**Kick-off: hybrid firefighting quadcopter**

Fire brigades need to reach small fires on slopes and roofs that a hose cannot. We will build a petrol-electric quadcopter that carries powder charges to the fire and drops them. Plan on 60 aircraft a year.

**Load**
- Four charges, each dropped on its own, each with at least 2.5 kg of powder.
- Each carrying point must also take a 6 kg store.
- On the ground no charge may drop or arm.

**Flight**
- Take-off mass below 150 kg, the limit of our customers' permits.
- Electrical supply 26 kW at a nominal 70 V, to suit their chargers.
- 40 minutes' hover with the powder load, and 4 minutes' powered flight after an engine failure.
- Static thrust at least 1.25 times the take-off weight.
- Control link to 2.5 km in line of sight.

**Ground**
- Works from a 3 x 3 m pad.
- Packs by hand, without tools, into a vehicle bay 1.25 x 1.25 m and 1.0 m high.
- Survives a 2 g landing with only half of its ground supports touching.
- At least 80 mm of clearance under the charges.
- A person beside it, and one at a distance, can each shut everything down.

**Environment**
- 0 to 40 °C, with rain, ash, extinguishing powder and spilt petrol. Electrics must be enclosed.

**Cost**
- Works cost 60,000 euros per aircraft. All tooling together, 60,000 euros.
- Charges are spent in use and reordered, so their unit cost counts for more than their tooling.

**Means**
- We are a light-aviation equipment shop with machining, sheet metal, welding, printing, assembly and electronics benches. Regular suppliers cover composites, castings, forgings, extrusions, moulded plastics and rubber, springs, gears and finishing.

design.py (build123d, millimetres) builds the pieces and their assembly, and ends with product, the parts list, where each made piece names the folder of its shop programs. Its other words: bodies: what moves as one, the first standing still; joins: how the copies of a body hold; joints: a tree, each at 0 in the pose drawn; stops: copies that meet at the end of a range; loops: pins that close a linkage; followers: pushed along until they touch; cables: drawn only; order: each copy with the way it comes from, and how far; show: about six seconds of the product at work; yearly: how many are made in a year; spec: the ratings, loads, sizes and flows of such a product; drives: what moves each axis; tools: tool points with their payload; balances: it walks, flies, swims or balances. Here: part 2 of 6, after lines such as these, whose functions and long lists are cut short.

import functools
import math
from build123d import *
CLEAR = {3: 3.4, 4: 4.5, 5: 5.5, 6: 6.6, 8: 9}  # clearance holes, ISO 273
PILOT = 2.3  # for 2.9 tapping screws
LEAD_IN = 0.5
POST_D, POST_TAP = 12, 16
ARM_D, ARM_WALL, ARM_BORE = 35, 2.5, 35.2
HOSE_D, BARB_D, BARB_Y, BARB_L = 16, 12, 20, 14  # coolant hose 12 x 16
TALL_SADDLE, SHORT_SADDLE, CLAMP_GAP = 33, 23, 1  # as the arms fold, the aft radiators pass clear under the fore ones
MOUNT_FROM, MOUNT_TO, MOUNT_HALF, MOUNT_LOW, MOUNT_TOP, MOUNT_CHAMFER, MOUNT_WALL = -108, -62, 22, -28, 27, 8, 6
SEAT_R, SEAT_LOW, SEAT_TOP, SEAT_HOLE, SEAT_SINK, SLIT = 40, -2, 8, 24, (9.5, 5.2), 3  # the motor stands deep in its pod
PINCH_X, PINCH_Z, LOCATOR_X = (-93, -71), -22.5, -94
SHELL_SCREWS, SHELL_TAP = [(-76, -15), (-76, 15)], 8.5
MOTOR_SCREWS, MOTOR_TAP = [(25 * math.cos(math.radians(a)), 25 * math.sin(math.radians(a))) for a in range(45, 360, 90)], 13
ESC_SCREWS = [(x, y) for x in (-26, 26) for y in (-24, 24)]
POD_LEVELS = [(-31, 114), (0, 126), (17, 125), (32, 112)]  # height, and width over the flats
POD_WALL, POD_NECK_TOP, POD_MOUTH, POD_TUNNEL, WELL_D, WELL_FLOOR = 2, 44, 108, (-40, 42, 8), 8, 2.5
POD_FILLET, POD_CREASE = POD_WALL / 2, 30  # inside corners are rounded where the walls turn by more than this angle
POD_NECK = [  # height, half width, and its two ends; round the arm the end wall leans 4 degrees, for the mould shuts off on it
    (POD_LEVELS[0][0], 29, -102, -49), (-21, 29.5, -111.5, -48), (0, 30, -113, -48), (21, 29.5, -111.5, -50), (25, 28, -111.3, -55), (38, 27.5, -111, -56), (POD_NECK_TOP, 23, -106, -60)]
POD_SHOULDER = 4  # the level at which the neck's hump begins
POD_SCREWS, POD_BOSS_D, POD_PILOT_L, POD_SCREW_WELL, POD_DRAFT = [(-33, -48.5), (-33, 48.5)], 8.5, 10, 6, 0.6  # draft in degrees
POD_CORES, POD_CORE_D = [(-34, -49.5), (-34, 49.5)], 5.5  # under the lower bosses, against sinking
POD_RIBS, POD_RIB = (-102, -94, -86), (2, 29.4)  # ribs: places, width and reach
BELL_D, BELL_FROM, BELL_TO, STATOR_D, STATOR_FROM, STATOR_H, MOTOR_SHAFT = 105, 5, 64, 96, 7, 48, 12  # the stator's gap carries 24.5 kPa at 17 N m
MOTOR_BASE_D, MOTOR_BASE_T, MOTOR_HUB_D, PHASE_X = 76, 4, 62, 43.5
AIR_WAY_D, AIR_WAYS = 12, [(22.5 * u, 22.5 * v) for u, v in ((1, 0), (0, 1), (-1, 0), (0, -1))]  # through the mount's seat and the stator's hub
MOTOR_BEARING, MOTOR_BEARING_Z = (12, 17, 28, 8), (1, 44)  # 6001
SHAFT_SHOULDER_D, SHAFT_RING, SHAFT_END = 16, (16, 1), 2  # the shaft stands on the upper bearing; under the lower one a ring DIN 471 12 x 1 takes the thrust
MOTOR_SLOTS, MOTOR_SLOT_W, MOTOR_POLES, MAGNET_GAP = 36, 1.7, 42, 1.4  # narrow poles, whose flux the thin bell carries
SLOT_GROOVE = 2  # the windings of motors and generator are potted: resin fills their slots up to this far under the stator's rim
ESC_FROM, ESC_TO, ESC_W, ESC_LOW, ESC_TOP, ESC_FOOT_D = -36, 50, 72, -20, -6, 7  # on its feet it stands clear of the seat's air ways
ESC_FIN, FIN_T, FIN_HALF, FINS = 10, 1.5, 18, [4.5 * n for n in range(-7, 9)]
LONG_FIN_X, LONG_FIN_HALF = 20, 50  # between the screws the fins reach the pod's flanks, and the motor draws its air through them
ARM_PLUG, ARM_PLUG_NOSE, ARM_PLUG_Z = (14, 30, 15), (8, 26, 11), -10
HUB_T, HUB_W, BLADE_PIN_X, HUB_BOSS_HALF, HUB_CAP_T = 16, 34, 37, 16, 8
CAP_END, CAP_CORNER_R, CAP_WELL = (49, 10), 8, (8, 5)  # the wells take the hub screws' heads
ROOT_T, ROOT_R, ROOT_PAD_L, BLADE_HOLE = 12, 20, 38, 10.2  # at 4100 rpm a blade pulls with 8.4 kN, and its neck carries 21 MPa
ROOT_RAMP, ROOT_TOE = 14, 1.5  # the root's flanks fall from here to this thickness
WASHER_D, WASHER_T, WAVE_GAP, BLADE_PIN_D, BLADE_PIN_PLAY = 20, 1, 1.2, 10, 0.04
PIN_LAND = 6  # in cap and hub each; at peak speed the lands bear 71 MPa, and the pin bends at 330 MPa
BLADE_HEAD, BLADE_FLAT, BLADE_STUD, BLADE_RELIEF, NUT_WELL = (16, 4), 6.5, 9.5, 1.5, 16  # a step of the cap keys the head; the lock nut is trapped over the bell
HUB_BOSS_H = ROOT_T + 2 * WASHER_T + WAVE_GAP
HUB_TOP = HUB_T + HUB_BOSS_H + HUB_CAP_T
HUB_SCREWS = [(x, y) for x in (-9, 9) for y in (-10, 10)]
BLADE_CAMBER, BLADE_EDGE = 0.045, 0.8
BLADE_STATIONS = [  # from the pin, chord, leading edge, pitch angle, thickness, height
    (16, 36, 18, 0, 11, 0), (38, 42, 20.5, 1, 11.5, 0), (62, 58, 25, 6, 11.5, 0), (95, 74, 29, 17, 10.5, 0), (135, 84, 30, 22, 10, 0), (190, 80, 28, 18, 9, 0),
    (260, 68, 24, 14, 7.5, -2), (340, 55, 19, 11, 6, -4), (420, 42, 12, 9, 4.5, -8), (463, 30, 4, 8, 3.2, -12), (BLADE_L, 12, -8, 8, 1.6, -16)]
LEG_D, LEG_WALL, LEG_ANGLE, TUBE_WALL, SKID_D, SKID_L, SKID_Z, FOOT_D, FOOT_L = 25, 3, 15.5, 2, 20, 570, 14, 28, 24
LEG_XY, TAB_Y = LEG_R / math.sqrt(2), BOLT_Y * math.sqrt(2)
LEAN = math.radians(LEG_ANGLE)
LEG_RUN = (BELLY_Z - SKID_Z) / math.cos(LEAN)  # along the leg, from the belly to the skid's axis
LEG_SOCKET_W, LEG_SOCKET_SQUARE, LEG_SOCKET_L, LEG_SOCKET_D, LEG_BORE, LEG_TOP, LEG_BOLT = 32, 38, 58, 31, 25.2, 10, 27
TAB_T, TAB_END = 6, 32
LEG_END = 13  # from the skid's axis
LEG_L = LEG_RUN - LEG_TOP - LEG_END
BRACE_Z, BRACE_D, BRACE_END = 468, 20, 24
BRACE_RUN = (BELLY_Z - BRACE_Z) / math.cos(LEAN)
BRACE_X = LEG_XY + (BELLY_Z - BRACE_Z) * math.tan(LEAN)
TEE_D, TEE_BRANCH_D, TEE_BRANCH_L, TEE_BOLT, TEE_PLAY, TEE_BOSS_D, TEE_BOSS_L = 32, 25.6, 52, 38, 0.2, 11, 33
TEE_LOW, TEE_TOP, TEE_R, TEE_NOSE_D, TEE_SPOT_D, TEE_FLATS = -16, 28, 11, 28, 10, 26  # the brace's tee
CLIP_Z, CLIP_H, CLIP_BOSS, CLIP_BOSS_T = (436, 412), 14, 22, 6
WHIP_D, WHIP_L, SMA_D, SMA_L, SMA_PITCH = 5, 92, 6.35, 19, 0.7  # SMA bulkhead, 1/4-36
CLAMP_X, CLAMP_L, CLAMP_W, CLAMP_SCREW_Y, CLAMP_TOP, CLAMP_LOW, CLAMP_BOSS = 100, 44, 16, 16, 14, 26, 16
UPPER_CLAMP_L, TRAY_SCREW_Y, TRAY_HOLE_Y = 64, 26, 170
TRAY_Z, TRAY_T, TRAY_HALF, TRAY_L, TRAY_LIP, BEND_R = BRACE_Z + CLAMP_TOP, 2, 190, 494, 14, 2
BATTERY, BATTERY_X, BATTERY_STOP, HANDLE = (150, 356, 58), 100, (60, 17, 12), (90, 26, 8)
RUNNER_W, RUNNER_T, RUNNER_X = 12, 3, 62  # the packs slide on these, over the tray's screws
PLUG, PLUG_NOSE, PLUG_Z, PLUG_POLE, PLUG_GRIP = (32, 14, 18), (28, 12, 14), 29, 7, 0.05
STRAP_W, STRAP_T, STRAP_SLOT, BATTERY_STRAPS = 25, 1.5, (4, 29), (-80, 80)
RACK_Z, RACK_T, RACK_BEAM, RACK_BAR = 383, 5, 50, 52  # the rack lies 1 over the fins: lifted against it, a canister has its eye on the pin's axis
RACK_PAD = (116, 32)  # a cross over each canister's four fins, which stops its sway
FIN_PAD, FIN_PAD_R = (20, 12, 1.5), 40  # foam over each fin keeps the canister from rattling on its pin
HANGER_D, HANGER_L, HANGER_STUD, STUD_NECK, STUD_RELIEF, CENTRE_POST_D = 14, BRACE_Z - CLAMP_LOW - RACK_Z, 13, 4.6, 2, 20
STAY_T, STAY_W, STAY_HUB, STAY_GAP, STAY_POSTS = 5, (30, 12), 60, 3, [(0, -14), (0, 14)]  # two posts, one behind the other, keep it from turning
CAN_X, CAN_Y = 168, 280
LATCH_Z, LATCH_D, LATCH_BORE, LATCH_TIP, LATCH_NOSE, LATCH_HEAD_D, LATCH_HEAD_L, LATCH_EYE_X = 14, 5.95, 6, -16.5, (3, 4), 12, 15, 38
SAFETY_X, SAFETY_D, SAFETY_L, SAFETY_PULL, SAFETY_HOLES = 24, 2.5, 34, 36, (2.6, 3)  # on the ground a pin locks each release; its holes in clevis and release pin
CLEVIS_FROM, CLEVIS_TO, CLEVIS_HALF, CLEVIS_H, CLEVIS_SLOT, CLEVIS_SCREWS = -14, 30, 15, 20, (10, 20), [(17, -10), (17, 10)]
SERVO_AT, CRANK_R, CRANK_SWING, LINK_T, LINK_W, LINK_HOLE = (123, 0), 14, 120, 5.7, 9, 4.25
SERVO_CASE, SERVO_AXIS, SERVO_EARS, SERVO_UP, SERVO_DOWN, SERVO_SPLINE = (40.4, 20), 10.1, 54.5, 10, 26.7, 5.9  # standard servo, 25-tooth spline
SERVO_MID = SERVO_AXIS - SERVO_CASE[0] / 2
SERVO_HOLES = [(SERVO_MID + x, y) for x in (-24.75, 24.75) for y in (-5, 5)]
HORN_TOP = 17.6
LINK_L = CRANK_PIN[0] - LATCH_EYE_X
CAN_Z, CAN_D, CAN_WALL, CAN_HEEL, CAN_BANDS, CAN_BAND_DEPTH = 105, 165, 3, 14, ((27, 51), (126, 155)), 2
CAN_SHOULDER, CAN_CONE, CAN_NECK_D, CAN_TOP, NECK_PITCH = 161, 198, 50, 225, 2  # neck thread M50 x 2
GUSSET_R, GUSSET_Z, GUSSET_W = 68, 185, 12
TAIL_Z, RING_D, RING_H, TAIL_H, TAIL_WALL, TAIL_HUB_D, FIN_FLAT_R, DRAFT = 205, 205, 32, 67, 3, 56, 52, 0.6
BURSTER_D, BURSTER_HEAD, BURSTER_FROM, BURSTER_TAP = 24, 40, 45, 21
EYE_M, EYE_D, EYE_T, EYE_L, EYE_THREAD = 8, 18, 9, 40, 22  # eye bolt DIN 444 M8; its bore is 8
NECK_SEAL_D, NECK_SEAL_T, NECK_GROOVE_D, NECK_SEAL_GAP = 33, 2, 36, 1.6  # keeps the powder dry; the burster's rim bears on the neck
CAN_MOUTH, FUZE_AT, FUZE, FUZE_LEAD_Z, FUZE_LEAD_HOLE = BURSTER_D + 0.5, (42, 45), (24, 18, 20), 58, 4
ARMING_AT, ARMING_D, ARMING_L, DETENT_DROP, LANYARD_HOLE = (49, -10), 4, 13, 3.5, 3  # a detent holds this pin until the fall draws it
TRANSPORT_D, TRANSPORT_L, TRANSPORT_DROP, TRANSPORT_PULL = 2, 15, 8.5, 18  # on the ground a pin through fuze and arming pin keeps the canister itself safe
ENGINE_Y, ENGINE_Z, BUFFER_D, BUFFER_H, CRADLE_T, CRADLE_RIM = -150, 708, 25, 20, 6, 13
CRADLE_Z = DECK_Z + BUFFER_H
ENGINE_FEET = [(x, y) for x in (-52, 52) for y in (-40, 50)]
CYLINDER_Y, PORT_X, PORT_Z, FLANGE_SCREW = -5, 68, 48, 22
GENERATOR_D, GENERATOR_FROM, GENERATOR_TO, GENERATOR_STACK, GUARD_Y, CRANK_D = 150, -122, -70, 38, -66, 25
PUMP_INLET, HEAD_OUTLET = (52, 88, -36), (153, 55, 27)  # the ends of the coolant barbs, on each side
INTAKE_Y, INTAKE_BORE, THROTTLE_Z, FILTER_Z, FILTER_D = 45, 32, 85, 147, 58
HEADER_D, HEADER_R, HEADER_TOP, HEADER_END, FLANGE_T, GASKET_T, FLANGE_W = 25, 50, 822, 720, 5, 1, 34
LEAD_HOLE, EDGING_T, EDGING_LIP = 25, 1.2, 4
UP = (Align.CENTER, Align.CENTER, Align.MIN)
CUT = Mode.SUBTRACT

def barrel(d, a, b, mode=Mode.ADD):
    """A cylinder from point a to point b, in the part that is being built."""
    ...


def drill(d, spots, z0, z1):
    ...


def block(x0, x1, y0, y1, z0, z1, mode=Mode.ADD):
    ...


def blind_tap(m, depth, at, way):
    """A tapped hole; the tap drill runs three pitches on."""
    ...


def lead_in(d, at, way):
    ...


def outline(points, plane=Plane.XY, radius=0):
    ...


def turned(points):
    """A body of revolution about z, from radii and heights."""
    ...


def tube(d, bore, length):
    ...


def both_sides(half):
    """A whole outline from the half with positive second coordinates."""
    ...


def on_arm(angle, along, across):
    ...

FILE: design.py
# ======== Motor pod
def make_motor_mount():
    with BuildPart() as mount:
        with BuildSketch(Plane.XY.offset(SEAT_LOW)) as seat:
            Circle(SEAT_R)
            with Locations((MOUNT_TO / 2, 0)):
                Rectangle(-MOUNT_TO, 2 * MOUNT_HALF)
            fillet([v for v in seat.vertices() if MOUNT_TO + 1 < v.X < 0], 10)
            Circle(SEAT_HOLE / 2, mode=CUT)
        extrude(amount=SEAT_TOP - SEAT_LOW)
        side = [(MOUNT_TO + MOUNT_WALL, SEAT_LOW), (MOUNT_TO + MOUNT_WALL, MOUNT_TOP), (MOUNT_FROM, MOUNT_TOP), (MOUNT_FROM, MOUNT_LOW + MOUNT_CHAMFER),
                (MOUNT_FROM + MOUNT_CHAMFER, MOUNT_LOW), (MOUNT_TO, MOUNT_LOW), (MOUNT_TO, SEAT_LOW)]
        extrude(outline(side, Plane.XZ), MOUNT_HALF, both=True)
        barrel(ARM_BORE, (MOUNT_FROM, 0, 0), (MOUNT_TO, 0, 0), CUT)  # the tube stops on the end wall, and the leads pass under it
        lead_in(ARM_BORE, (MOUNT_FROM, 0, 0), (1, 0, 0))
        block(MOUNT_FROM, MOUNT_TO, -SLIT / 2, SLIT / 2, MOUNT_LOW, 0, CUT)
        for x in PINCH_X:
            barrel(CLEAR[4], (x, MOUNT_HALF, PINCH_Z), (x, 0, PINCH_Z), CUT)
            barrel(4, (x, 0, PINCH_Z), (x, -MOUNT_HALF, PINCH_Z), CUT)
        drill(4, [(LOCATOR_X, 0)], 0, MOUNT_TOP)
        for x, y in SHELL_SCREWS:
            blind_tap(4, SHELL_TAP, (x, y, MOUNT_TOP), (0, 0, -1))
        drill(CLEAR[5], MOTOR_SCREWS, SEAT_LOW, SEAT_TOP)
        drill(SEAT_SINK[0], MOTOR_SCREWS, SEAT_LOW, SEAT_LOW + SEAT_SINK[1])
        drill(3, ESC_SCREWS, SEAT_LOW, SEAT_TOP)
        drill(AIR_WAY_D, AIR_WAYS, SEAT_LOW, SEAT_TOP)
    return mount.part


def creases(part, inside):
    """Its inside or its outside corners, but for the shallow ones."""
    found, normals = [], {}
    for face in part.faces():
        for edge in face.edges():
            normal = face.normal_at(edge @ 0.5)
            other = normals.setdefault(edge, normal)
            if normal.get_angle(other) > POD_CREASE and (normal.cross(other).dot(edge % 0.5) < 0) == inside:
                found.append(edge)
    return found


def pod_bowl(inset):
    low, top = POD_LEVELS[0][0], POD_LEVELS[-1][0]
    with BuildPart() as bowl:
        for z, width in POD_LEVELS:
            with BuildSketch(Plane.XY.offset(z + inset * ((z == low) - (z == top)))):
                RegularPolygon(width / 2 - inset * {low: 0.8, top: 0.5}.get(z, 1.1), 8, major_radius=False, rotation=22.5)
        loft(ruled=True)
        aft, fore, ramp = POD_TUNNEL  # air to the controller's fins
        roof = ESC_LOW - POD_WALL + inset
        extrude(outline([(aft - ramp - inset / 2, low + inset), (aft - inset / 2, roof), (fore + inset / 2, roof), (fore + ramp + inset / 2, low + inset)], Plane.XZ), 80, both=True, mode=CUT)
        fillet(creases(bowl.part, inside=not inset), POD_FILLET)
    return bowl.part


def pod_neck(inset, levels):
    with BuildPart() as neck:
        for z, half, aft, fore in levels:
            end = (z == POD_NECK[0][0]) - (z == POD_NECK_TOP)
            with BuildSketch(Plane.XY.offset(z + inset * end)):
                with Locations(((aft + fore) / 2, 0)):
                    Rectangle(fore - aft - inset * (2 - abs(end)), 2 * half - inset * (2 - (end < 0)))
        loft(ruled=True)
        if inset:
            fillet([edge for edge in creases(neck.part, inside=False) if round(edge.center().Z, 1) != POD_NECK[POD_SHOULDER][0]], POD_FILLET)
    return neck.part


@functools.cache
def pod_body(inset):
    """The pod's outside, or with an inset the room in it."""
    with BuildPart() as body:
        add(pod_bowl(inset))
        add(pod_neck(inset, POD_NECK[:POD_SHOULDER + 1]))
        add(pod_neck(inset, POD_NECK[POD_SHOULDER:]))
    return body.part


def drafted(d, spots, small, large):
    """Pins that grow from height small to height large."""
    with BuildPart() as pins:
        with Locations(*[Plane((x, y, small), z_dir=(0, 0, large - small)) for x, y in spots]):
            Cone(d / 2, d / 2 + abs(large - small) * math.tan(math.radians(POD_DRAFT)), abs(large - small), align=UP)
    return pins.part


def shell_wells():
    """Over the upper shell's screws."""
    with BuildPart() as wells:
        add(drafted(WELL_D, SHELL_SCREWS, MOUNT_TOP + WELL_FLOOR, POD_NECK_TOP))
        add(drafted(POD_SCREW_WELL, POD_SCREWS, POD_LEVELS[-2][0], POD_NECK_TOP))
    return wells.part


def pod_half(keep):
    with BuildPart() as shell:
        add(pod_body(0))
        with BuildPart(mode=CUT):
            add(pod_body(POD_WALL))
            add(drafted(POD_BOSS_D, POD_SCREWS, 0, POD_NECK_TOP if keep == Keep.TOP else POD_LEVELS[0][0]), mode=CUT)
            add(drafted(WELL_D + 2 * POD_WALL, SHELL_SCREWS, MOUNT_TOP, POD_NECK_TOP), mode=CUT)
        split(bisect_by=Plane.XY, keep=keep)
        fillet([edge for edge in creases(shell.part, inside=True) if any(math.dist(spot, tuple(edge @ 0.5)[:2]) < POD_BOSS_D for spot in POD_SCREWS + SHELL_SCREWS)], POD_FILLET)  # round the bosses
        barrel(ARM_D + 1, (MOUNT_FROM - 10, 0, 0), (MOUNT_FROM, 0, 0), CUT)
    return shell.part


def neck_ribs():
    (width, reach), low, high = POD_RIB, POD_NECK[3][0], POD_NECK[5][0]
    with BuildPart() as ribs:
        for x in POD_RIBS:
            for s in (-1, 1):
                for z, wide, out, deep in ((low, width, reach, 1.6), (high, width - 0.6, reach - 0.6, 1.8)):
                    with BuildSketch(Plane.XY.offset(z)):
                        with Locations((x, s * (out - deep / 2))):
                            Rectangle(wide, deep)
                loft(ruled=True)
    return ribs.part


def boss_cores():
    return drafted(POD_CORE_D, POD_CORES, -POD_PILOT_L - POD_WALL, POD_LEVELS[0][0])


def make_upper_shell():
    top = POD_LEVELS[-1][0]
    with BuildPart() as shell:
        add(pod_half(Keep.TOP))
        add(neck_ribs())
        add(shell_wells(), mode=CUT)
        drill(CLEAR[4], SHELL_SCREWS, MOUNT_TOP, POD_NECK_TOP)
        add(drafted(CLEAR[3], POD_SCREWS, POD_LEVELS[-2][0], 0), mode=CUT)
        drill(POD_MOUTH, [(0, 0)], 0, top)
        block(MOUNT_TO, -SEAT_R, -MOUNT_HALF - 1, MOUNT_HALF + 1, 0, MOUNT_TOP + 0.5, CUT)
    return shell.part


def make_lower_shell():
    with BuildPart() as shell:
        add(pod_half(Keep.BOTTOM))
        block(FINS[0] - FIN_T - 0.5, FINS[-1] + FIN_T + 0.5, -FIN_HALF - 1, FIN_HALF + 1, ESC_LOW - POD_WALL, 0, CUT)
        with BuildSketch(Plane.XY.offset(ESC_LOW - POD_WALL)):  # the bell draws its cooling air through this
            RectangleRounded(2 * LONG_FIN_X + 2, 2 * LONG_FIN_HALF + 6, 2)
        extrude(amount=POD_WALL, mode=CUT)
        drill(CLEAR[3], ESC_SCREWS, ESC_LOW - POD_WALL, 0)
        add(drafted(PILOT - 0.1, POD_SCREWS, -POD_PILOT_L, 0), mode=CUT)
        add(boss_cores(), mode=CUT)
    return shell.part


def make_motor_base():
    bore, outer = MOTOR_BEARING[1] + 6, MOTOR_BEARING[2]
    with BuildPart() as base:
        Cylinder(MOTOR_BASE_D / 2, MOTOR_BASE_T, align=UP)
        Cylinder(MOTOR_HUB_D / 2, MOTOR_BEARING_Z[1] + MOTOR_BEARING[3], align=UP)
        drill(bore, [(0, 0)], 0, BELL_TO)
        drill(outer, [(0, 0)], 0, MOTOR_BEARING_Z[0] + MOTOR_BEARING[3])
        drill(outer, [(0, 0)], MOTOR_BEARING_Z[1], BELL_TO)
        drill(5, MOTOR_SCREWS, 0, MOTOR_TAP)
        drill(AIR_WAY_D, AIR_WAYS, 0, BELL_TO)
    return base.part


def make_motor_stator():
    with BuildPart() as stator:
        with BuildSketch(Plane.XY.offset(STATOR_FROM)):
            Circle(STATOR_D / 2)
            with PolarLocations(STATOR_D / 2, MOTOR_SLOTS):
                Rectangle(2 * SLOT_GROOVE, MOTOR_SLOT_W, mode=CUT)
            Circle(MOTOR_HUB_D / 2, mode=CUT)
        extrude(amount=STATOR_H)
    return stator.part


def make_motor_bell():
    """Its shaft and the shaft's retaining ring are drawn in one with it"""
    r, top, shaft, (low, high) = BELL_D / 2, BELL_TO, MOTOR_SHAFT / 2, MOTOR_BEARING_Z
    end = low - SHAFT_RING[1] - SHAFT_END
    with BuildPart() as bell:
        add(turned([(0, end), (shaft, end), (shaft, top - 8), (20, top - 8), (24, top - 3), (r - 2, top - 3), (r - 2, BELL_FROM), (r, BELL_FROM), (r, top - 1), (r - 1, top), (shaft, top), (shaft, top + 5), (0, top + 5)]))
        barrel(SHAFT_SHOULDER_D, (0, 0, high + MOTOR_BEARING[3]), (0, 0, top))
        barrel(SHAFT_RING[0], (0, 0, low - SHAFT_RING[1]), (0, 0, low))
        with Locations((0, 0, top - 5)):
            with PolarLocations(r - 1, 12):
                Box(5, 19, 4, mode=CUT)  # vents
        drill(4, HUB_SCREWS, top - 8, top)
    return bell.part


def make_motor_magnets():
    with BuildPart() as magnets:
        with BuildSketch(Plane.XY.offset(STATOR_FROM)):
            Circle(BELL_D / 2 - 2)
            Circle(STATOR_D / 2 + 0.5, mode=CUT)
            with PolarLocations(STATOR_D / 2, MOTOR_POLES):
                Rectangle(3.6, MAGNET_GAP, mode=CUT)
        extrude(amount=STATOR_H)
    return magnets.part


def make_motor_bearing_inner():
    return tube(MOTOR_BEARING[1], MOTOR_BEARING[0], MOTOR_BEARING[3])


def make_motor_bearing_outer():
    return tube(MOTOR_BEARING[2], MOTOR_BEARING[1] + 0.1, MOTOR_BEARING[3])


def make_speed_controller():
    with BuildPart() as esc:
        with BuildSketch(Plane.XY.offset(ESC_LOW)):
            with Locations(((ESC_FROM + ESC_TO) / 2, 0)):
                RectangleRounded(ESC_TO - ESC_FROM, ESC_W, 12)
        extrude(amount=ESC_TOP - ESC_LOW)
        for x in FINS:
            half = LONG_FIN_HALF if abs(x) < LONG_FIN_X else FIN_HALF
            block(x - FIN_T / 2, x + FIN_T / 2, -half, half, ESC_LOW - ESC_FIN, ESC_TOP)
        for x, y in ESC_SCREWS:
            barrel(ESC_FOOT_D, (x, y, ESC_TOP), (x, y, SEAT_LOW))
        block(ESC_FROM, ESC_FROM + ARM_PLUG_NOSE[0] + 1, -ARM_PLUG[1] / 2, ARM_PLUG[1] / 2, ESC_TOP, SEAT_LOW - 1)  # over its socket
        drill(CLEAR[3], ESC_SCREWS, ESC_LOW, SEAT_LOW)
        with Locations((ESC_FROM + ARM_PLUG_NOSE[0] / 2, 0, ARM_PLUG_Z)):  # its socket
            Box(*ARM_PLUG_NOSE, mode=CUT)
    return esc.part


def make_arm_plug():
    """Its contacts click out of the housing, so that the leads draw out of the arm."""
    with BuildPart() as plug:
        Box(*ARM_PLUG, align=(Align.MAX, Align.CENTER, Align.CENTER))
        fillet(plug.edges().filter_by(Axis.X), 2)
        Box(ARM_PLUG_NOSE[0], ARM_PLUG_NOSE[1] + PLUG_GRIP, ARM_PLUG_NOSE[2] + PLUG_GRIP, align=(Align.MIN, Align.CENTER, Align.CENTER))
    return plug.part


# ======== Rotor
BLADE_PINS = [(-BLADE_PIN_X, 0), (BLADE_PIN_X, 0)]
BLADE_PIN_SEAT, BLADE_PIN_L, CAP_STEP_X = HUB_T - PIN_LAND, HUB_BOSS_H + 2 * PIN_LAND, BLADE_PIN_X - BLADE_FLAT - 0.1


def make_rotor_hub():
    with BuildPart() as hub:
        with BuildSketch():
            SlotCenterToCenter(2 * BLADE_PIN_X, HUB_W)
        extrude(amount=HUB_T)
        block(-HUB_BOSS_HALF, HUB_BOSS_HALF, -HUB_W / 2, HUB_W / 2, HUB_T, HUB_T + HUB_BOSS_H)  # its corners stop the blades
        drill(MOTOR_SHAFT, [(0, 0)], 0, HUB_TOP)
        lead_in(MOTOR_SHAFT, (0, 0, 0), (0, 0, 1))
        drill(CLEAR[4], HUB_SCREWS, 0, HUB_TOP)
        drill(BLADE_PIN_D, BLADE_PINS, 0, HUB_T)
        drill(NUT_WELL, BLADE_PINS, 0, BLADE_PIN_SEAT)
    return hub.part


def make_hub_cap():
    end, tip = CAP_END
    with BuildPart() as cap:
        extrude(outline(both_sides([(-end, tip), (-HUB_BOSS_HALF, HUB_W / 2), (HUB_BOSS_HALF, HUB_W / 2), (end, tip)]), radius=CAP_CORNER_R), HUB_CAP_T, dir=(0, 0, 1))
        for s in (-1, 1):
            block(s * CAP_STEP_X, s * end, -HUB_W, HUB_W, PIN_LAND, HUB_CAP_T, CUT)
        drill(CLEAR[4], HUB_SCREWS, 0, HUB_CAP_T)
        drill(CAP_WELL[0], HUB_SCREWS, HUB_CAP_T - CAP_WELL[1], HUB_CAP_T)
        drill(BLADE_PIN_D, BLADE_PINS, 0, HUB_CAP_T)
    return cap.part


def make_blade_pin():
    """Its shank runs full size from the head down to z = 0, where the nut's washer seats; the head's flat looks to -x."""
    r, neck, head, top = (BLADE_PIN_D - BLADE_PIN_PLAY) / 2, STUD_NECK / 2, BLADE_HEAD[0] / 2, BLADE_PIN_L + BLADE_HEAD[1]
    with BuildPart() as pin:
        add(turned([(0, -BLADE_STUD), (neck, -BLADE_STUD), (3, 3 - neck - BLADE_STUD), (3, -BLADE_RELIEF), (neck, -BLADE_RELIEF), (neck, 0), (r - 0.3, 0), (r, 0.3),
                    (r, BLADE_PIN_L), (head, BLADE_PIN_L), (head, top - LEAD_IN), (head - LEAD_IN, top), (0, top)]))
        block(-head, -BLADE_FLAT, -head, head, BLADE_PIN_L, top, CUT)
    return pin.part


def blade_section(station, hand):
    """A NACA four-digit section, which turns into an ellipse toward the root."""
    x, chord, lead, pitch, thick, z = station
    a, wing = math.radians(pitch), min(pitch / 10, 1)

    def skin(turn):
        u = (1 - math.cos(math.radians(turn))) / 2
        naca = 1.4845 * math.sqrt(u) - 0.63 * u - 1.758 * u ** 2 + 1.4215 * u ** 3 - 0.518 * u ** 4
        half = thick * (wing * naca + (1 - wing) * math.sqrt(u * (1 - u))) + BLADE_EDGE / 2 * u ** 4
        across, rise = lead - u * chord, 4 * BLADE_CAMBER * wing * chord * u * (1 - u) + math.copysign(half, turn)
        return Vector(x, hand * (across * math.cos(a) - rise * math.sin(a)), z + across * math.sin(a) + rise * math.cos(a))

    turns = (180, 145, 110, 75, 45, 20, 0, -20, -45, -75, -110, -145, -180)
    points = [skin(turn) for turn in turns]
    return Face(Wire([Edge.make_spline(points, parameters=[(180 - turn) / 360 for turn in turns]), Edge.make_line(points[-1], points[0])]))


def blade(hand):
    sections = [blade_section(station, hand) for station in BLADE_STATIONS]
    with BuildPart() as piece:
        with BuildSketch():
            Circle(ROOT_R)
            with Locations((ROOT_PAD_L / 2, 0)):
                Rectangle(ROOT_PAD_L, 2 * ROOT_R)
        extrude(amount=ROOT_T / 2, both=True)
        side = both_sides([(-ROOT_R, ROOT_T / 2), (ROOT_RAMP, ROOT_T / 2), (ROOT_PAD_L, ROOT_TOE / 2)])
        extrude(outline(side, Plane.XZ), ROOT_R, both=True, mode=Mode.INTERSECT)
        loft(sections)
        drill(BLADE_HOLE, [(0, 0)], -ROOT_T, ROOT_T)
    return piece.part


def make_clockwise_blade():
    return blade(-1)


def make_anticlockwise_blade():
    return blade(1)


# ======== Landing gear: z runs up the leg, x outward
def make_leg_socket():
    half, belly = LEG_SOCKET_W / 2, Plane(origin=(0, 0, 0), x_dir=(math.cos(LEAN), 0, -math.sin(LEAN)), z_dir=(math.sin(LEAN), 0, math.cos(LEAN)))
    with BuildPart() as socket:
        block(-half, half, -TAB_END, TAB_END, -LEG_SOCKET_SQUARE, half)
        split(bisect_by=belly.offset(-TAB_T))
        block(-half, half, -half, half, -LEG_SOCKET_SQUARE, half)
        split(bisect_by=belly, keep=Keep.BOTTOM)
        barrel(LEG_SOCKET_D, (0, 0, -LEG_SOCKET_SQUARE), (0, 0, -LEG_SOCKET_L))
        drill(LEG_BORE, [(0, 0)], -LEG_SOCKET_L, -LEG_TOP)
        lead_in(LEG_BORE, (0, 0, -LEG_SOCKET_L), (0, 0, 1))
        barrel(CLEAR[4], (-half, 0, -LEG_BOLT), (half, 0, -LEG_BOLT), CUT)
        for s in (-1, 1):
            barrel(CLEAR[5], belly.from_local_coords((0, s * TAB_Y, 1)), belly.from_local_coords((0, s * TAB_Y, -TAB_T - 1)), CUT)
    return socket.part


LEG_HOLES = [(LEG_BOLT, (1, 0, 0), 4), (BRACE_RUN, (0, 1, 0), 5), (LEG_RUN - TEE_BOLT, (1, 0, 0), 4)]  # from the belly, which way, and the bolt
INWARD = Vector(-math.cos(LEAN), 0, math.sin(LEAN))


def make_leg():
    with BuildPart() as leg:
        with Locations((0, 0, -LEG_TOP - LEG_L)):
            add(tube(LEG_D, LEG_D - 2 * LEG_WALL, LEG_L))
        for run, way, m in LEG_HOLES:
            barrel(CLEAR[m], Vector(0, 0, -run) - Vector(way) * LEG_D, Vector(0, 0, -run) + Vector(way) * LEG_D, CUT)
    return leg.part


def cross_tube(length, holes, m):
    with BuildPart() as piece:
        with Locations((0, 0, -length / 2)):
            add(tube(SKID_D, SKID_D - 2 * TUBE_WALL, length))
        for z in (-holes, holes):
            barrel(CLEAR[m], (-SKID_D, 0, z), (SKID_D, 0, z), CUT)
    return piece.part


SKID_HOLES, BRACE_L, BRACE_HOLES = LEG_XY, 2 * (BRACE_X - BRACE_END), BRACE_X - TEE_BOLT


def make_skid():
    return cross_tube(SKID_L, SKID_HOLES, 4)


def make_brace():
    return cross_tube(BRACE_L, BRACE_HOLES, 5)


def bolt_boss(at, way):
    ends = Vector(at) - Vector(way) * TEE_BOSS_L / 2, Vector(at) + Vector(way) * TEE_BOSS_L / 2
    barrel(TEE_BOSS_D, *ends)
    return ends


def make_skid_tee():
    with BuildPart() as tee:
        barrel(TEE_BRANCH_D, (0, -TEE_BRANCH_L / 2, 0), (0, TEE_BRANCH_L / 2, 0))
        add(turned([(0, 0), (11, 0), (TEE_D / 2, LEG_END), (TEE_D / 2, TEE_BRANCH_L - 1), (TEE_D / 2 - 1, TEE_BRANCH_L), (0, TEE_BRANCH_L)]))
        bolts = [bolt_boss((0, 0, TEE_BOLT), (1, 0, 0)), bolt_boss((0, 0, 0), (1, 0, 0))]
        barrel(SKID_D + TEE_PLAY, (0, -TEE_BRANCH_L, 0), (0, TEE_BRANCH_L, 0), CUT)
        drill(LEG_D + TEE_PLAY, [(0, 0)], LEG_END, TEE_BRANCH_L)
        lead_in(LEG_D + TEE_PLAY, (0, 0, TEE_BRANCH_L), (0, 0, -1))
        for ends in bolts:
            barrel(CLEAR[4], *ends, CUT)
    return tee.part


def make_brace_tee():
    half = TEE_D / 2
    with BuildPart() as tee:
        block(-TEE_BRANCH_L, half, -half, half, TEE_LOW, TEE_TOP)
        fillet(tee.edges().filter_by(Axis.Z).group_by(Axis.X)[-1], TEE_R)
        split(bisect_by=Plane(INWARD * BRACE_END, z_dir=INWARD), keep=Keep.BOTTOM)
        barrel(TEE_NOSE_D, INWARD * BRACE_END, INWARD * TEE_BRANCH_L)
        drill(LEG_BORE, [(0, 0)], TEE_LOW, TEE_TOP)
        lead_in(LEG_BORE, (0, 0, TEE_LOW), (0, 0, 1))
        barrel(BRACE_D + TEE_PLAY, INWARD * BRACE_END, INWARD * TEE_BRANCH_L, CUT)
        lead_in(BRACE_D + TEE_PLAY, INWARD * TEE_BRANCH_L, -INWARD)
        for at in (Vector(), INWARD * TEE_BOLT):
            barrel(CLEAR[5], at + (0, -half, 0), at + (0, half, 0), CUT)
        for s in (-1, 1):
            barrel(TEE_SPOT_D, INWARD * TEE_BOLT + (0, s * TEE_FLATS / 2, 0), INWARD * TEE_BOLT + (0, s * half, 0), CUT)
    return tee.part


def make_skid_foot():
    with BuildPart() as foot:
        Cylinder(FOOT_D / 2, FOOT_L, align=UP)
        fillet(foot.edges().sort_by(Axis.Z)[-1], 3)
        drill(SKID_D - 0.6, [(0, 0)], 0, FOOT_L - 4)
    return foot.part

def slit_collar(d, height):
    """A collar about z, with its slit, ears and a tapping screw's holes toward -y."""
    with BuildPart() as collar:
        Cylinder(d / 2 + 3, height)
        block(-8, 6, -d / 2 - 11, 0, -height / 2, height / 2)
        drill(d + 0.05, [(0, 0)], -height, height)
        block(-1, 1, -d, 0, -height, height, CUT)
        barrel(CLEAR[3], (0, -d / 2 - 6, 0), (6, -d / 2 - 6, 0), CUT)
        barrel(PILOT, (0, -d / 2 - 6, 0), (-8, -d / 2 - 6, 0), CUT)
    return collar.part


def make_leg_clip():
    plumb, at = Vector(math.sin(LEAN), 0, math.cos(LEAN)), Vector(0, CLIP_BOSS, 0)
    with BuildPart() as clip:
        add(slit_collar(LEG_D, CLIP_H))
        with BuildSketch(Plane(at, x_dir=(0, 1, 0), z_dir=plumb)):
            Circle(6.5)
            Rectangle(CLIP_BOSS - LEG_D / 2 - 0.5, 13, align=(Align.MAX, Align.CENTER))
        extrude(amount=CLIP_BOSS_T / 2, both=True)
        barrel(SMA_D + 0.35, at - plumb * CLIP_H, at + plumb * CLIP_H, CUT)  # for an SMA bulkhead, or a lead
    return clip.part


def make_whip_antenna():
    return turned([(0, -SMA_L), (SMA_D / 2, -SMA_L), (SMA_D / 2, 0), (4.5, 0), (4.5, 14), (WHIP_D / 2, 20), (WHIP_D / 2, WHIP_L - 1), (WHIP_D / 2 - 1, WHIP_L), (0, WHIP_L)])


GNSS_X, GNSS_SEAT, GNSS_H, INSERT_D, INSERT_L = 265, 28, 42, 6, 6


def make_antenna_clip():
    with BuildPart() as clip:
        add(slit_collar(ARM_D, CLIP_H), rotation=(0, 0, 90))
        block(-8, 8, ARM_D / 2 + 1, GNSS_SEAT, -CLIP_H / 2, CLIP_H / 2)
        barrel(INSERT_D, (0, GNSS_SEAT, 0), (0, ARM_D / 2 + 2, 0), CUT)
    return clip.part


def make_satellite_antenna():
    return turned([(0, -7), (2.5, -7), (2.5, 0), (10, 0), (9, GNSS_H / 2), (4, GNSS_H - 2), (2, GNSS_H), (0, GNSS_H)])


# ======== Tray and rack
CLAMP_SPOTS = [(x, y) for y in (-LEG_XY, LEG_XY) for x in (-CLAMP_X, CLAMP_X)]
CLAMP_SCREWS, TRAY_SCREWS = ([(0, -y), (0, y)] for y in (CLAMP_SCREW_Y, TRAY_SCREW_Y))
CAN_SPOTS = [(-CAN_X, -CAN_Y), (CAN_X, -CAN_Y), (CAN_X, CAN_Y), (-CAN_X, CAN_Y)]
RELEASE_ANGLES = (90, 90, -90, -90)
BATTERY_END, TRAY_HOLES = BATTERY[1] / 2, [(0, -TRAY_HOLE_Y), (0, TRAY_HOLE_Y)]


def on_release(k, spots):
    return [tuple(a + b for a, b in zip(CAN_SPOTS[k], on_arm(RELEASE_ANGLES[k], *spot))) for spot in spots]


SERVO_SCREWS = [(SERVO_AT[0] + x, SERVO_AT[1] + y) for x, y in SERVO_HOLES]
LANYARD_HOLES = [(x + ARMING_AT[0], y + ARMING_AT[1]) for x, y in CAN_SPOTS]
RACK_TAPS = [spot for k in range(4) for spot in on_release(k, SERVO_SCREWS + CLEVIS_SCREWS)]


def clamp_half(length, z0, z1):
    with BuildPart() as half:
        block(-CLAMP_W / 2, CLAMP_W / 2, -length / 2, length / 2, z0, z1)
        barrel(BRACE_D, (-CLAMP_W, 0, 0), (CLAMP_W, 0, 0), CUT)
    return half.part


def make_upper_clamp():
    with BuildPart() as clamp:
        add(clamp_half(UPPER_CLAMP_L, CLAMP_GAP / 2, CLAMP_TOP))
        drill(4, CLAMP_SCREWS + TRAY_SCREWS, 0, CLAMP_TOP)
    return clamp.part


def make_lower_clamp():
    with BuildPart() as clamp:
        add(clamp_half(CLAMP_L, -CLAMP_TOP, -CLAMP_GAP / 2))
        block(-CLAMP_W / 2, CLAMP_W / 2, -CLAMP_BOSS / 2, CLAMP_BOSS / 2, -CLAMP_LOW, -CLAMP_TOP)
        fillet([e for e in clamp.edges().filter_by(Axis.X).group_by(Axis.Z)[1] if abs(e.center().Y) < CLAMP_SCREW_Y], 4.25)
        drill(CLEAR[4], CLAMP_SCREWS, -CLAMP_TOP, 0)
        drill(6, [(0, 0)], -CLAMP_LOW, 0)
    return clamp.part


def tray_cutouts():
    with BuildSketch() as cutouts:
        with Locations(*[(s * BATTERY_X, y) for s in (-1, 1) for y in (-120, -42, 42, 120)]):  # a driver reaches the avionics panels' inner screws through these
            with GridLocations(17, 1, 5, 1):
                SlotOverall(70, 11, rotation=90)
        with Locations(*[(s * BATTERY_X + t * (BATTERY[0] + STRAP_T) / 2, y) for s in (-1, 1) for t in (-1, 1) for y in BATTERY_STRAPS]):
            RectangleRounded(*STRAP_SLOT, 1.5)
        with Locations(*[(x + u, y + v) for x, y in CLAMP_SPOTS for u, v in TRAY_SCREWS]):
            Circle(CLEAR[4] / 2)
        with Locations(*STAY_POSTS):
            Circle(CLEAR[6] / 2)
        with Locations(*TRAY_HOLES):  # the servos' leads
            Circle(LEAD_HOLE / 2)
    return cutouts.sketch


def make_battery_tray():
    with BuildPart() as tray:
        block(-TRAY_HALF, TRAY_HALF, -TRAY_L / 2, TRAY_L / 2, 0, TRAY_LIP)
        fillet(tray.edges().filter_by(Axis.Y).group_by(Axis.Z)[0], BEND_R + TRAY_T)
        with BuildPart(mode=CUT) as room:
            block(TRAY_T - TRAY_HALF, TRAY_HALF - TRAY_T, -TRAY_L / 2, TRAY_L / 2, TRAY_T, 2 * TRAY_LIP)
            fillet(room.edges().filter_by(Axis.Y).group_by(Axis.Z)[0], BEND_R)
        extrude(tray_cutouts(), TRAY_T, mode=CUT)
    return tray.part


def make_battery():
    w, l, h = BATTERY
    with BuildPart() as pack:
        Box(w, l, h, align=UP)
        fillet(pack.edges(), 5)
        span, reach, bar = HANDLE
        with BuildSketch(Plane.XY.offset(h - 5 - bar)):  # its handle
            with Locations((0, l / 2)):
                RectangleRounded(span, 2 * (reach + bar), 2 * bar)
                RectangleRounded(span - 2 * bar, 2 * reach, bar, mode=CUT)
        extrude(amount=bar)
        with Locations((0, BATTERY_END - PLUG_NOSE[1] / 2, PLUG_Z)):  # its socket
            Box(*PLUG_NOSE, mode=CUT)
    return pack.part


def make_runner():
    with BuildPart() as runner:
        block(-RUNNER_W / 2, RUNNER_W / 2, -BATTERY[1] / 2, TRAY_L / 2, 0, RUNNER_T)
    return runner.part


def make_battery_plug():
    with BuildPart() as plug:
        Box(*PLUG, align=(Align.CENTER, Align.MIN, Align.CENTER))
        fillet(plug.edges().filter_by(Axis.Y), 3)
        Box(PLUG_NOSE[0] + PLUG_GRIP, PLUG_NOSE[1], PLUG_NOSE[2] + PLUG_GRIP, align=(Align.CENTER, Align.MAX, Align.CENTER))
        for s in (-1, 1):
            barrel(10.2, (s * PLUG_POLE, -PLUG_NOSE[1], 0), (s * PLUG_POLE, PLUG[1], 0), CUT)
    return plug.part


def make_battery_stop():
    with BuildPart() as stop:
        Box(*BATTERY_STOP, align=UP)
        fillet(stop.edges().filter_by(Axis.Z), 3)
        chamfer(stop.faces().sort_by(Axis.Z)[-1].edges(), 1)
        drill(CLEAR[4], [(0, 0)], 0, BATTERY_STOP[2])
    return stop.part


def band(width, low, high, radius):
    """Webbing over a body's top and down its sides."""
    with BuildPart() as webbing:
        for grow, mode in ((STRAP_T, Mode.ADD), (0, CUT)):
            with BuildPart(mode=mode) as loop:
                block(-width / 2 - grow, width / 2 + grow, -STRAP_W / 2, STRAP_W / 2, low - grow, high + grow)
                fillet(loop.edges().filter_by(Axis.Y).group_by(Axis.Z)[-1], radius + grow)
                fillet(loop.edges().filter_by(Axis.Y).group_by(Axis.Z)[0], 0.8 + grow)
    return webbing.part


def buckle(seat):
    with Locations(seat.offset(0.5)):
        Box(30, STRAP_W + 6, 3, align=UP)


def make_battery_strap():
    w, _, h = BATTERY
    with BuildPart() as strap:
        add(band(w, -RUNNER_T - TRAY_T, h, 5))
        buckle(Plane((w / 2, 0, h / 2 + 5), x_dir=(0, 0, 1), z_dir=(1, 0, 0)))  # it lies outboard
    return strap.part


def make_hanger():
    r, neck, relief, end = HANGER_D / 2, STUD_NECK / 2, HANGER_L + STUD_RELIEF, HANGER_L + HANGER_STUD
    with BuildPart() as post:
        add(turned([(0, 0), (r - LEAD_IN, 0), (r, LEAD_IN), (r, HANGER_L - LEAD_IN), (r - LEAD_IN, HANGER_L), (neck, HANGER_L), (neck, relief), (3, relief), (3, end - 3 + neck), (neck, end), (0, end)]))
        blind_tap(6, POST_TAP, (0, 0, 0), (0, 0, 1))
    return post.part


CENTRE_POST_L = TRAY_Z - RACK_Z


def make_centre_post():
    with BuildPart() as post:
        Cylinder(CENTRE_POST_D / 2, CENTRE_POST_L, align=UP)
        chamfer(post.edges().filter_by(GeomType.CIRCLE), LEAD_IN)
        blind_tap(6, POST_TAP, (0, 0, 0), (0, 0, 1))
        blind_tap(6, POST_TAP, (0, 0, CENTRE_POST_L), (0, 0, -1))
    return post.part


def make_rack_plate():
    inner, outer, end = CAN_X - RACK_BEAM / 2 - 5, CAN_X + RACK_BEAM / 2 + 5, CAN_Y
    quarter = [(inner, RACK_BAR / 2), (inner, LEG_XY - 50), (CLAMP_X - 13, LEG_XY - 12), (CLAMP_X - 13, LEG_XY + 12), (inner, LEG_XY + 40), (inner, end), (outer, end)]
    half = quarter + [(x, -y) for x, y in reversed(quarter)]
    with BuildPart() as rack:
        extrude(outline(half + [(-x, -y) for x, y in half], radius=6), RACK_T, dir=(0, 0, 1))
        with BuildSketch():
            with Locations(*CAN_SPOTS):
                for angle in (0, 90):
                    RectangleRounded(*RACK_PAD, 6, rotation=angle)
        extrude(amount=RACK_T)
        with BuildSketch():
            for k in range(4):
                with Locations(Pos(*CAN_SPOTS[k]) * Rot(0, 0, RELEASE_ANGLES[k])):
                    RectangleRounded(*CLEVIS_SLOT, 3)
                    with Locations((SERVO_AT[0] + SERVO_MID, SERVO_AT[1])):
                        Rectangle(SERVO_CASE[0] + 0.5, SERVO_CASE[1] + 0.5)
            with GridLocations(2 * CAN_X, 140, 2, 2):
                SlotOverall(100, 26, rotation=90)
        extrude(amount=RACK_T, mode=CUT)
        drill(CLEAR[6], CLAMP_SPOTS + STAY_POSTS, 0, RACK_T)
        drill(4, RACK_TAPS, 0, RACK_T)
        drill(LANYARD_HOLE, LANYARD_HOLES, 0, RACK_T)
    return rack.part


def make_fin_pad():
    with BuildPart() as pad:
        Box(*FIN_PAD, align=(Align.CENTER, Align.CENTER, Align.MAX))
    return pad.part


def make_sway_stay():
    reach, (root, tip) = math.hypot(CAN_X, CAN_Y) - RING_D / 2, STAY_W
    arm = outline(both_sides([(0, root / 2), (reach, tip / 2)])[::-1])
    with BuildPart() as stay:
        with BuildSketch():
            Circle(STAY_HUB / 2)
            for x, y in CAN_SPOTS:
                with Locations(Rot(0, 0, math.degrees(math.atan2(y, x)))):
                    add(arm)
                    with Locations((reach, 0)):
                        RectangleRounded(30, 60, 4)
            with Locations(*CAN_SPOTS):
                Circle(RING_D / 2 + STAY_GAP, mode=CUT)
            with Locations(*STAY_POSTS):
                Circle(CLEAR[6] / 2, mode=CUT)
        extrude(amount=STAY_T)
    return stay.part


# ======== Release: the origin is on the rack over the canister, x toward the servo
def make_clevis():
    with BuildPart() as clevis:
        block(CLEVIS_FROM, CLEVIS_TO, -CLEVIS_HALF, CLEVIS_HALF, 0, CLEVIS_H)
        chamfer(clevis.edges().filter_by(Axis.Z), 2)
        with BuildSketch():
            RectangleRounded(*CLEVIS_SLOT, 3)
        extrude(amount=CLEVIS_H, mode=CUT)
        barrel(LATCH_BORE, (CLEVIS_FROM, 0, LATCH_Z), (CLEVIS_TO, 0, LATCH_Z), CUT)
        drill(CLEAR[4], CLEVIS_SCREWS, 0, CLEVIS_H)
        barrel(SAFETY_HOLES[0], (SAFETY_X, -CLEVIS_HALF, LATCH_Z), (SAFETY_X, CLEVIS_HALF, LATCH_Z), CUT)
    return clevis.part


LATCH_FLAT = HORN_TOP - LATCH_Z


def make_release_pin():
    """Along z, with the head's shoulder at z = 0; its flat looks to +x."""
    r, head, tip, eye = LATCH_D / 2, LATCH_HEAD_D / 2, LATCH_TIP - CLEVIS_TO, LATCH_EYE_X - CLEVIS_TO
    with BuildPart() as pin:
        add(turned([(0, tip), (LATCH_NOSE[0] / 2, tip), (r, tip + LATCH_NOSE[1]), (r, 0), (head, 0), (head, LATCH_HEAD_L), (0, LATCH_HEAD_L)]))
        block(LATCH_FLAT, head, -head, head, 0, LATCH_HEAD_L, CUT)
        barrel(3, (head, 0, eye), (-head, 0, eye), CUT)
        barrel(SAFETY_HOLES[1], (0, -head, SAFETY_X - CLEVIS_TO), (0, head, SAFETY_X - CLEVIS_TO), CUT)
    return pin.part


def ring_pin(d, length, ring):
    """A detent pin with a pull ring; its head seats on z = 0."""
    r = d / 2
    with BuildPart() as pin:
        add(turned([(0, -length), (r - 0.5, -length), (r, 1 - length), (r, 0), (2.5, 0), (2.5, 7), (0, 7)]))
        with Locations(Plane.YZ * Pos(0, ring + 5)):
            Torus(ring, 0.9)
    return pin.part


def make_safety_pin():
    return ring_pin(SAFETY_D, SAFETY_L, 10)


def make_release_link():
    with BuildPart() as link:
        with BuildSketch():
            with Locations((LINK_L / 2, 0)):
                SlotCenterToCenter(LINK_L, LINK_W)
        extrude(amount=LINK_T)
        drill(LINK_HOLE, [(0, 0), (LINK_L, 0)], 0, LINK_T)
    return link.part


def make_servo_case():
    with BuildPart() as case:
        with BuildSketch(Plane.XY.offset(-SERVO_DOWN)):
            with Locations((SERVO_MID, 0)):
                RectangleRounded(*SERVO_CASE, 1)
        extrude(amount=SERVO_DOWN + SERVO_UP)
        with BuildSketch():
            with Locations((SERVO_MID, 0)):
                RectangleRounded(SERVO_EARS, SERVO_CASE[1], 1.6)
        extrude(amount=2.5)
        drill(4.4, SERVO_HOLES, 0, 2.5)
        barrel(13, (0, 0, SERVO_UP), (0, 0, SERVO_UP + 1.6))
        drill(SERVO_SPLINE + 0.1, [(0, 0)], SERVO_UP - 4, SERVO_UP + 2)
    return case.part


def make_servo_horn():
    """The output spline with its aluminium arm."""
    with BuildPart() as horn:
        barrel(SERVO_SPLINE, (0, 0, SERVO_UP - 4), (0, 0, HORN_TOP))
        with BuildSketch(Plane.XY.offset(SERVO_UP + 2)):
            with Locations((CRANK_R / 2, 0)):
                SlotCenterToCenter(CRANK_R, 8)
            Circle(5)
        extrude(amount=HORN_TOP - SERVO_UP - 2)
        barrel(7, (CRANK_R, 0, HORN_TOP), (CRANK_R, 0, SERVO_UP + 0.5))
        drill(3, [(CRANK_R, 0)], 0, HORN_TOP)
    return horn.part


# ======== Canister
@functools.cache
def canister_body(inset):
    r, neck, band = CAN_D / 2 - inset, CAN_NECK_D / 2 - inset, CAN_BAND_DEPTH
    side = [point for z0, z1 in CAN_BANDS for point in ((r, z0 - 2), (r - band, z0 + 2), (r - band, z1 - 2), (r, z1 + 2))]
    with BuildPart() as body:
        with BuildSketch(Plane.XZ) as section:
            with BuildLine():
                Polyline((0, inset), (r, inset), *side, (r, CAN_SHOULDER + 20 - inset * 0.75), (neck, CAN_CONE - inset * 0.75), (neck, CAN_TOP - inset), (0, CAN_TOP - inset), close=True)
            make_face()
            corners = section.vertices().group_by(Axis.X)[-1].sort_by(Axis.Y)
            fillet(corners[0], CAN_HEEL - inset)
            fillet(section.vertices().group_by(Axis.X)[-1].sort_by(Axis.Y)[-1], 28 - inset)
            root, lip = section.vertices().filter_by_position(Axis.X, neck - 0.1, neck + 0.1).sort_by(Axis.Y)
            fillet(root, 2 + inset)
            fillet(section.vertices().sort_by_distance(lip)[0], CAN_WALL + 0.5 - inset)
        revolve(axis=Axis.Z)
        slope = Vector(CAN_NECK_D / 2 - GUSSET_R, 0, TAIL_Z - 3 - GUSSET_Z).normalized()
        ridge = Plane((GUSSET_R, 0, GUSSET_Z), x_dir=(0, 1, 0), z_dir=-slope)  # y is up from the gusset's ridge
        top = GUSSET_W / 2 - 0.45 * inset
        with BuildPart(mode=Mode.PRIVATE) as gusset:
            extrude(outline([(-top, -inset), (top, -inset), (top + 14, -inset - 14), (-top - 14, -inset - 14)], ridge.offset(4)), GUSSET_R - 10, dir=slope)
            Cylinder(GUSSET_R - 2 - inset, TAIL_Z, align=UP, mode=Mode.INTERSECT)
        with PolarLocations(0, 4):
            add(gusset.part)
    return body.part


def make_canister_shell():
    with BuildPart() as shell:
        add(canister_body(0))
        add(canister_body(CAN_WALL), mode=CUT)
        drill(CAN_MOUTH, [(0, 0)], CAN_CONE, CAN_TOP)
    return shell.part


def make_powder_charge():
    r, floor = CAN_D / 2 - CAN_WALL - CAN_BAND_DEPTH - 0.3, CAN_WALL + 0.2
    with BuildPart() as charge:
        add(turned([(0, floor), (r - 12, floor), (r, floor + 12), (r, CAN_SHOULDER), (r - 22, CAN_SHOULDER + 18), (0, CAN_SHOULDER + 18)]))
        drill(BURSTER_D, [(0, 0)], BURSTER_FROM, CAN_TOP)
    return charge.part


TAIL_LEAN = math.tan(math.radians(DRAFT))
TAIL_ROOF, TAIL_THREAD, FIN_FACE = TAIL_H - TAIL_WALL, CAN_TOP - TAIL_Z + 1, TAIL_WALL / 2 - FUZE_AT[1] * TAIL_LEAN


def tail_moulding():
    ring, hub, bore, fin = RING_D / 2, TAIL_HUB_D / 2, CAN_NECK_D / 2 - NECK_PITCH / 2, TAIL_WALL / 2
    with BuildPart() as tail:
        for angle in (0, 90):
            section = Plane.XZ.rotated((0, 0, angle))
            extrude(outline([(-fin, 0), (fin, 0), (fin - TAIL_H * TAIL_LEAN, TAIL_H), (TAIL_H * TAIL_LEAN - fin, TAIL_H)], section), ring, both=True)
        add(turned([(0, 0), (ring - fin, 0), (ring - fin, RING_H), (FIN_FLAT_R, TAIL_H), (0, TAIL_H)]), mode=Mode.INTERSECT)
        add(turned([(ring - TAIL_WALL, 0), (ring, 0), (ring - RING_H * TAIL_LEAN, RING_H), (ring - TAIL_WALL + RING_H * TAIL_LEAN, RING_H)]))
        add(turned([(0, 0), (hub, 0), (hub - TAIL_H * TAIL_LEAN, TAIL_H), (0, TAIL_H)]))
        add(turned([(0, 0), (bore, 0), (bore - TAIL_ROOF * TAIL_LEAN, TAIL_ROOF), (0, TAIL_ROOF)]), mode=CUT)
        drill(CLEAR[EYE_M], [(0, 0)], TAIL_ROOF, TAIL_H)
    return tail.part


FUZE_LEAD_WAY = Vector(-1, -1, 0).normalized()


def make_canister_tail():
    with BuildPart() as tail:
        add(tail_moulding())
        drill(CAN_NECK_D, [(0, 0)], 0, TAIL_THREAD)
        barrel(CLEAR[3], (FUZE_AT[0], -3, FUZE_AT[1]), (FUZE_AT[0], 3, FUZE_AT[1]), CUT)
        barrel(FUZE_LEAD_HOLE, (0, 0, FUZE_LEAD_Z), Vector(0, 0, FUZE_LEAD_Z) + FUZE_LEAD_WAY * TAIL_HUB_D, CUT)
    return tail.part


def make_burster():
    seat, top = CAN_TOP + NECK_SEAL_GAP, TAIL_Z + TAIL_ROOF
    with BuildPart() as burster:
        add(turned([(0, BURSTER_FROM), (BURSTER_D / 2, BURSTER_FROM), (BURSTER_D / 2, seat), (NECK_GROOVE_D / 2, seat), (NECK_GROOVE_D / 2, CAN_TOP), (BURSTER_HEAD / 2, CAN_TOP),
                    (BURSTER_HEAD / 2, top), (0, top)]))
        drill(EYE_M, [(0, 0)], top - BURSTER_TAP, top)
    return burster.part


def make_neck_seal():
    return tube(NECK_SEAL_D, CAN_MOUTH + 0.5, NECK_SEAL_T)


def make_eye_bolt():
    with BuildPart() as eye:
        Sphere(EYE_D / 2)
        Box(EYE_T, EYE_D, EYE_D, mode=Mode.INTERSECT)
        barrel(EYE_M, (0, 0, -EYE_L), (0, 0, 0))
        barrel(EYE_M + 0.02, (-EYE_T, 0, 0), (EYE_T, 0, 0), CUT)
    return eye.part


FUZE_TOP = FUZE_AT[1] + FUZE[2] / 2
FUZE_FACE = Plane((FUZE_AT[0], -FIN_FACE, FUZE_AT[1]), x_dir=(1, 0, 0), z_dir=(0, -1, TAIL_LEAN))  # its back
TRANSPORT_AT = FUZE_FACE.offset(FUZE[1]).intersect(Axis((*ARMING_AT, FUZE_TOP - TRANSPORT_DROP), (0, 1, 0)))


def make_fuze():
    """Where it sits on the tail, with its back on a fin."""
    w, t, h = FUZE
    with BuildPart() as fuze:
        with Locations(FUZE_FACE):
            Box(w, h, t, align=UP)
            fillet(fuze.edges().sort_by(SortBy.LENGTH)[:4], 3)
            Cylinder(PILOT / 2, 10, align=UP, mode=CUT)
        drill(ARMING_D + 0.1, [ARMING_AT], FUZE_TOP - ARMING_L, TAIL_H)
        with Locations((ARMING_AT[0] - ARMING_D / 2 - 0.85, ARMING_AT[1], FUZE_TOP - DETENT_DROP)):  # the detent's sprung ball
            Sphere(1.2)
        barrel(TRANSPORT_D + 0.1, TRANSPORT_AT - (0, 1, 0), TRANSPORT_AT + (0, TRANSPORT_L + 0.5, 0), CUT)
    return fuze.part


def make_arming_pin():
    r = ARMING_D / 2
    with BuildPart() as pin:
        add(turned([(0, -ARMING_L), (r - 0.6, -ARMING_L), (r, 1 - ARMING_L), (r, -DETENT_DROP - 1), (r - 0.6, -DETENT_DROP), (r, 1 - DETENT_DROP), (r, 0.5), (3, 0.5), (3, 3), (0, 3)]))
        barrel(TRANSPORT_D + 0.2, (0, -r, -TRANSPORT_DROP), (0, r, -TRANSPORT_DROP), CUT)
    return pin.part


def make_transport_pin():
    return ring_pin(TRANSPORT_D, TRANSPORT_L, 7)


# ======== Engine set
CRANK_BEARING_Y, CRANK_BEARING = (-62, 55), (52, 15)  # 6205
ENGINE_SOLE = CRADLE_Z + CRADLE_T - ENGINE_Z
PORT_SCREWS = [(s * PORT_X + t * FLANGE_SCREW, CYLINDER_Y) for s in (-1, 1) for t in (-1, 1)]


def make_engine_block():
    with BuildPart() as engine:
        barrel(112, (0, GUARD_Y, 0), (0, 75, 0))
        barrel(70, (0, 75, 0), (0, 100, 0))  # crank sensor and oil pump
        barrel(48, (0, 75, PUMP_INLET[2]), (0, 100, PUMP_INLET[2]))  # the coolant pump, geared to the crank
        barrel(BARB_D, (-PUMP_INLET[0], *PUMP_INLET[1:]), PUMP_INLET)
        barrel(36, (0, 88, 30), (0, 88, 72))  # its header tank
        barrel(26, (0, 88, 72), (0, 88, 80))
        barrel(44, (0, GUARD_Y, 0), (0, GENERATOR_TO - GENERATOR_STACK, 0))  # the water-cooled hub of the generator's stator
        block(-62, 62, -52, 62, ENGINE_SOLE, -36)
        for s in (-1, 1):
            barrel(84, (0, CYLINDER_Y, 0), (s * 146, CYLINDER_Y, 0))
            block(s * 140, s * 166, CYLINDER_Y - 46, CYLINDER_Y + 46, -46, 46)
            for x in (108, 118, 128):
                barrel(92, (s * x, CYLINDER_Y, 0), (s * (x + 4), CYLINDER_Y, 0))
            barrel(22, (s * 166, CYLINDER_Y, 0), (s * 186, CYLINDER_Y, 0))  # plug cap
            block(s * (PORT_X - 32), s * (PORT_X + 32), CYLINDER_Y - 18, CYLINDER_Y + 18, 0, PORT_Z)
            block(s * 40, s * 84, 34, 78, 20, 72)  # ignition coils
            barrel(BARB_D, (s * HEAD_OUTLET[0], CYLINDER_Y, HEAD_OUTLET[2]), (s * HEAD_OUTLET[0], *HEAD_OUTLET[1:]))
        barrel(44, (0, INTAKE_Y, 40), (0, INTAKE_Y, FILTER_Z))
        with Locations((0, INTAKE_Y, FILTER_Z)):
            Sphere(23)
        barrel(44, (0, INTAKE_Y, FILTER_Z), (0, 10, FILTER_Z))
        barrel(14, (0, INTAKE_Y, 66), (-16, INTAKE_Y - 42, 84))  # injector
        barrel(96, (0, -44, 0), (0, 52, 0), CUT)
        barrel(62, (-140, CYLINDER_Y, 0), (140, CYLINDER_Y, 0), CUT)
        barrel(CRANK_D + 1, (0, GENERATOR_FROM, 0), (0, 85, 0), CUT)
        for y in CRANK_BEARING_Y:
            barrel(CRANK_BEARING[0], (0, y, 0), (0, y + CRANK_BEARING[1], 0), CUT)
        drill(INTAKE_BORE, [(0, INTAKE_Y)], 20, FILTER_Z)
        barrel(INTAKE_BORE, (0, INTAKE_Y, FILTER_Z), (0, 10, FILTER_Z), CUT)
        barrel(6.1, (-30, INTAKE_Y, THROTTLE_Z), (30, INTAKE_Y, THROTTLE_Z), CUT)
        drill(HEADER_D - 3, [(s * PORT_X, CYLINDER_Y) for s in (-1, 1)], 0, PORT_Z)
        drill(5, PORT_SCREWS, PORT_Z - 12, PORT_Z)
        drill(6, ENGINE_FEET, ENGINE_SOLE, ENGINE_SOLE + 14)
    return engine.part


def make_crankshaft():
    """With the generator's magnet bell; pistons and rods are left undrawn"""
    r = GENERATOR_D / 2 - 5
    with BuildPart() as crank:
        barrel(2 * r, (0, GENERATOR_FROM + 6, 0), (0, GENERATOR_TO, 0))
        barrel(2 * r - 14, (0, GENERATOR_FROM + 12, 0), (0, GENERATOR_TO, 0), CUT)
        barrel(CRANK_D - 0.04, (0, GENERATOR_FROM + 6, 0), (0, -30, 0))
        barrel(CRANK_D - 0.04, (0, 20, 0), (0, 80, 0))
        for y in (-36, -10, 16):
            barrel(84, (0, y, 0), (0, y + 10, 0))
        for s, y in ((-1, -26), (1, 0)):
            barrel(22, (s * 25, y, 0), (s * 25, y + 16, 0))
    return crank.part


def make_crank_bearing():
    return tube(CRANK_BEARING[0], CRANK_D, CRANK_BEARING[1])


def make_generator_stator():
    with BuildPart() as stator:
        with BuildSketch():
            Circle(GENERATOR_D / 2 - 13)
            with PolarLocations(GENERATOR_D / 2 - 13, 18):
                Rectangle(2 * SLOT_GROOVE, 4, mode=CUT)
            Circle(22, mode=CUT)
        extrude(amount=GENERATOR_STACK)
    return stator.part
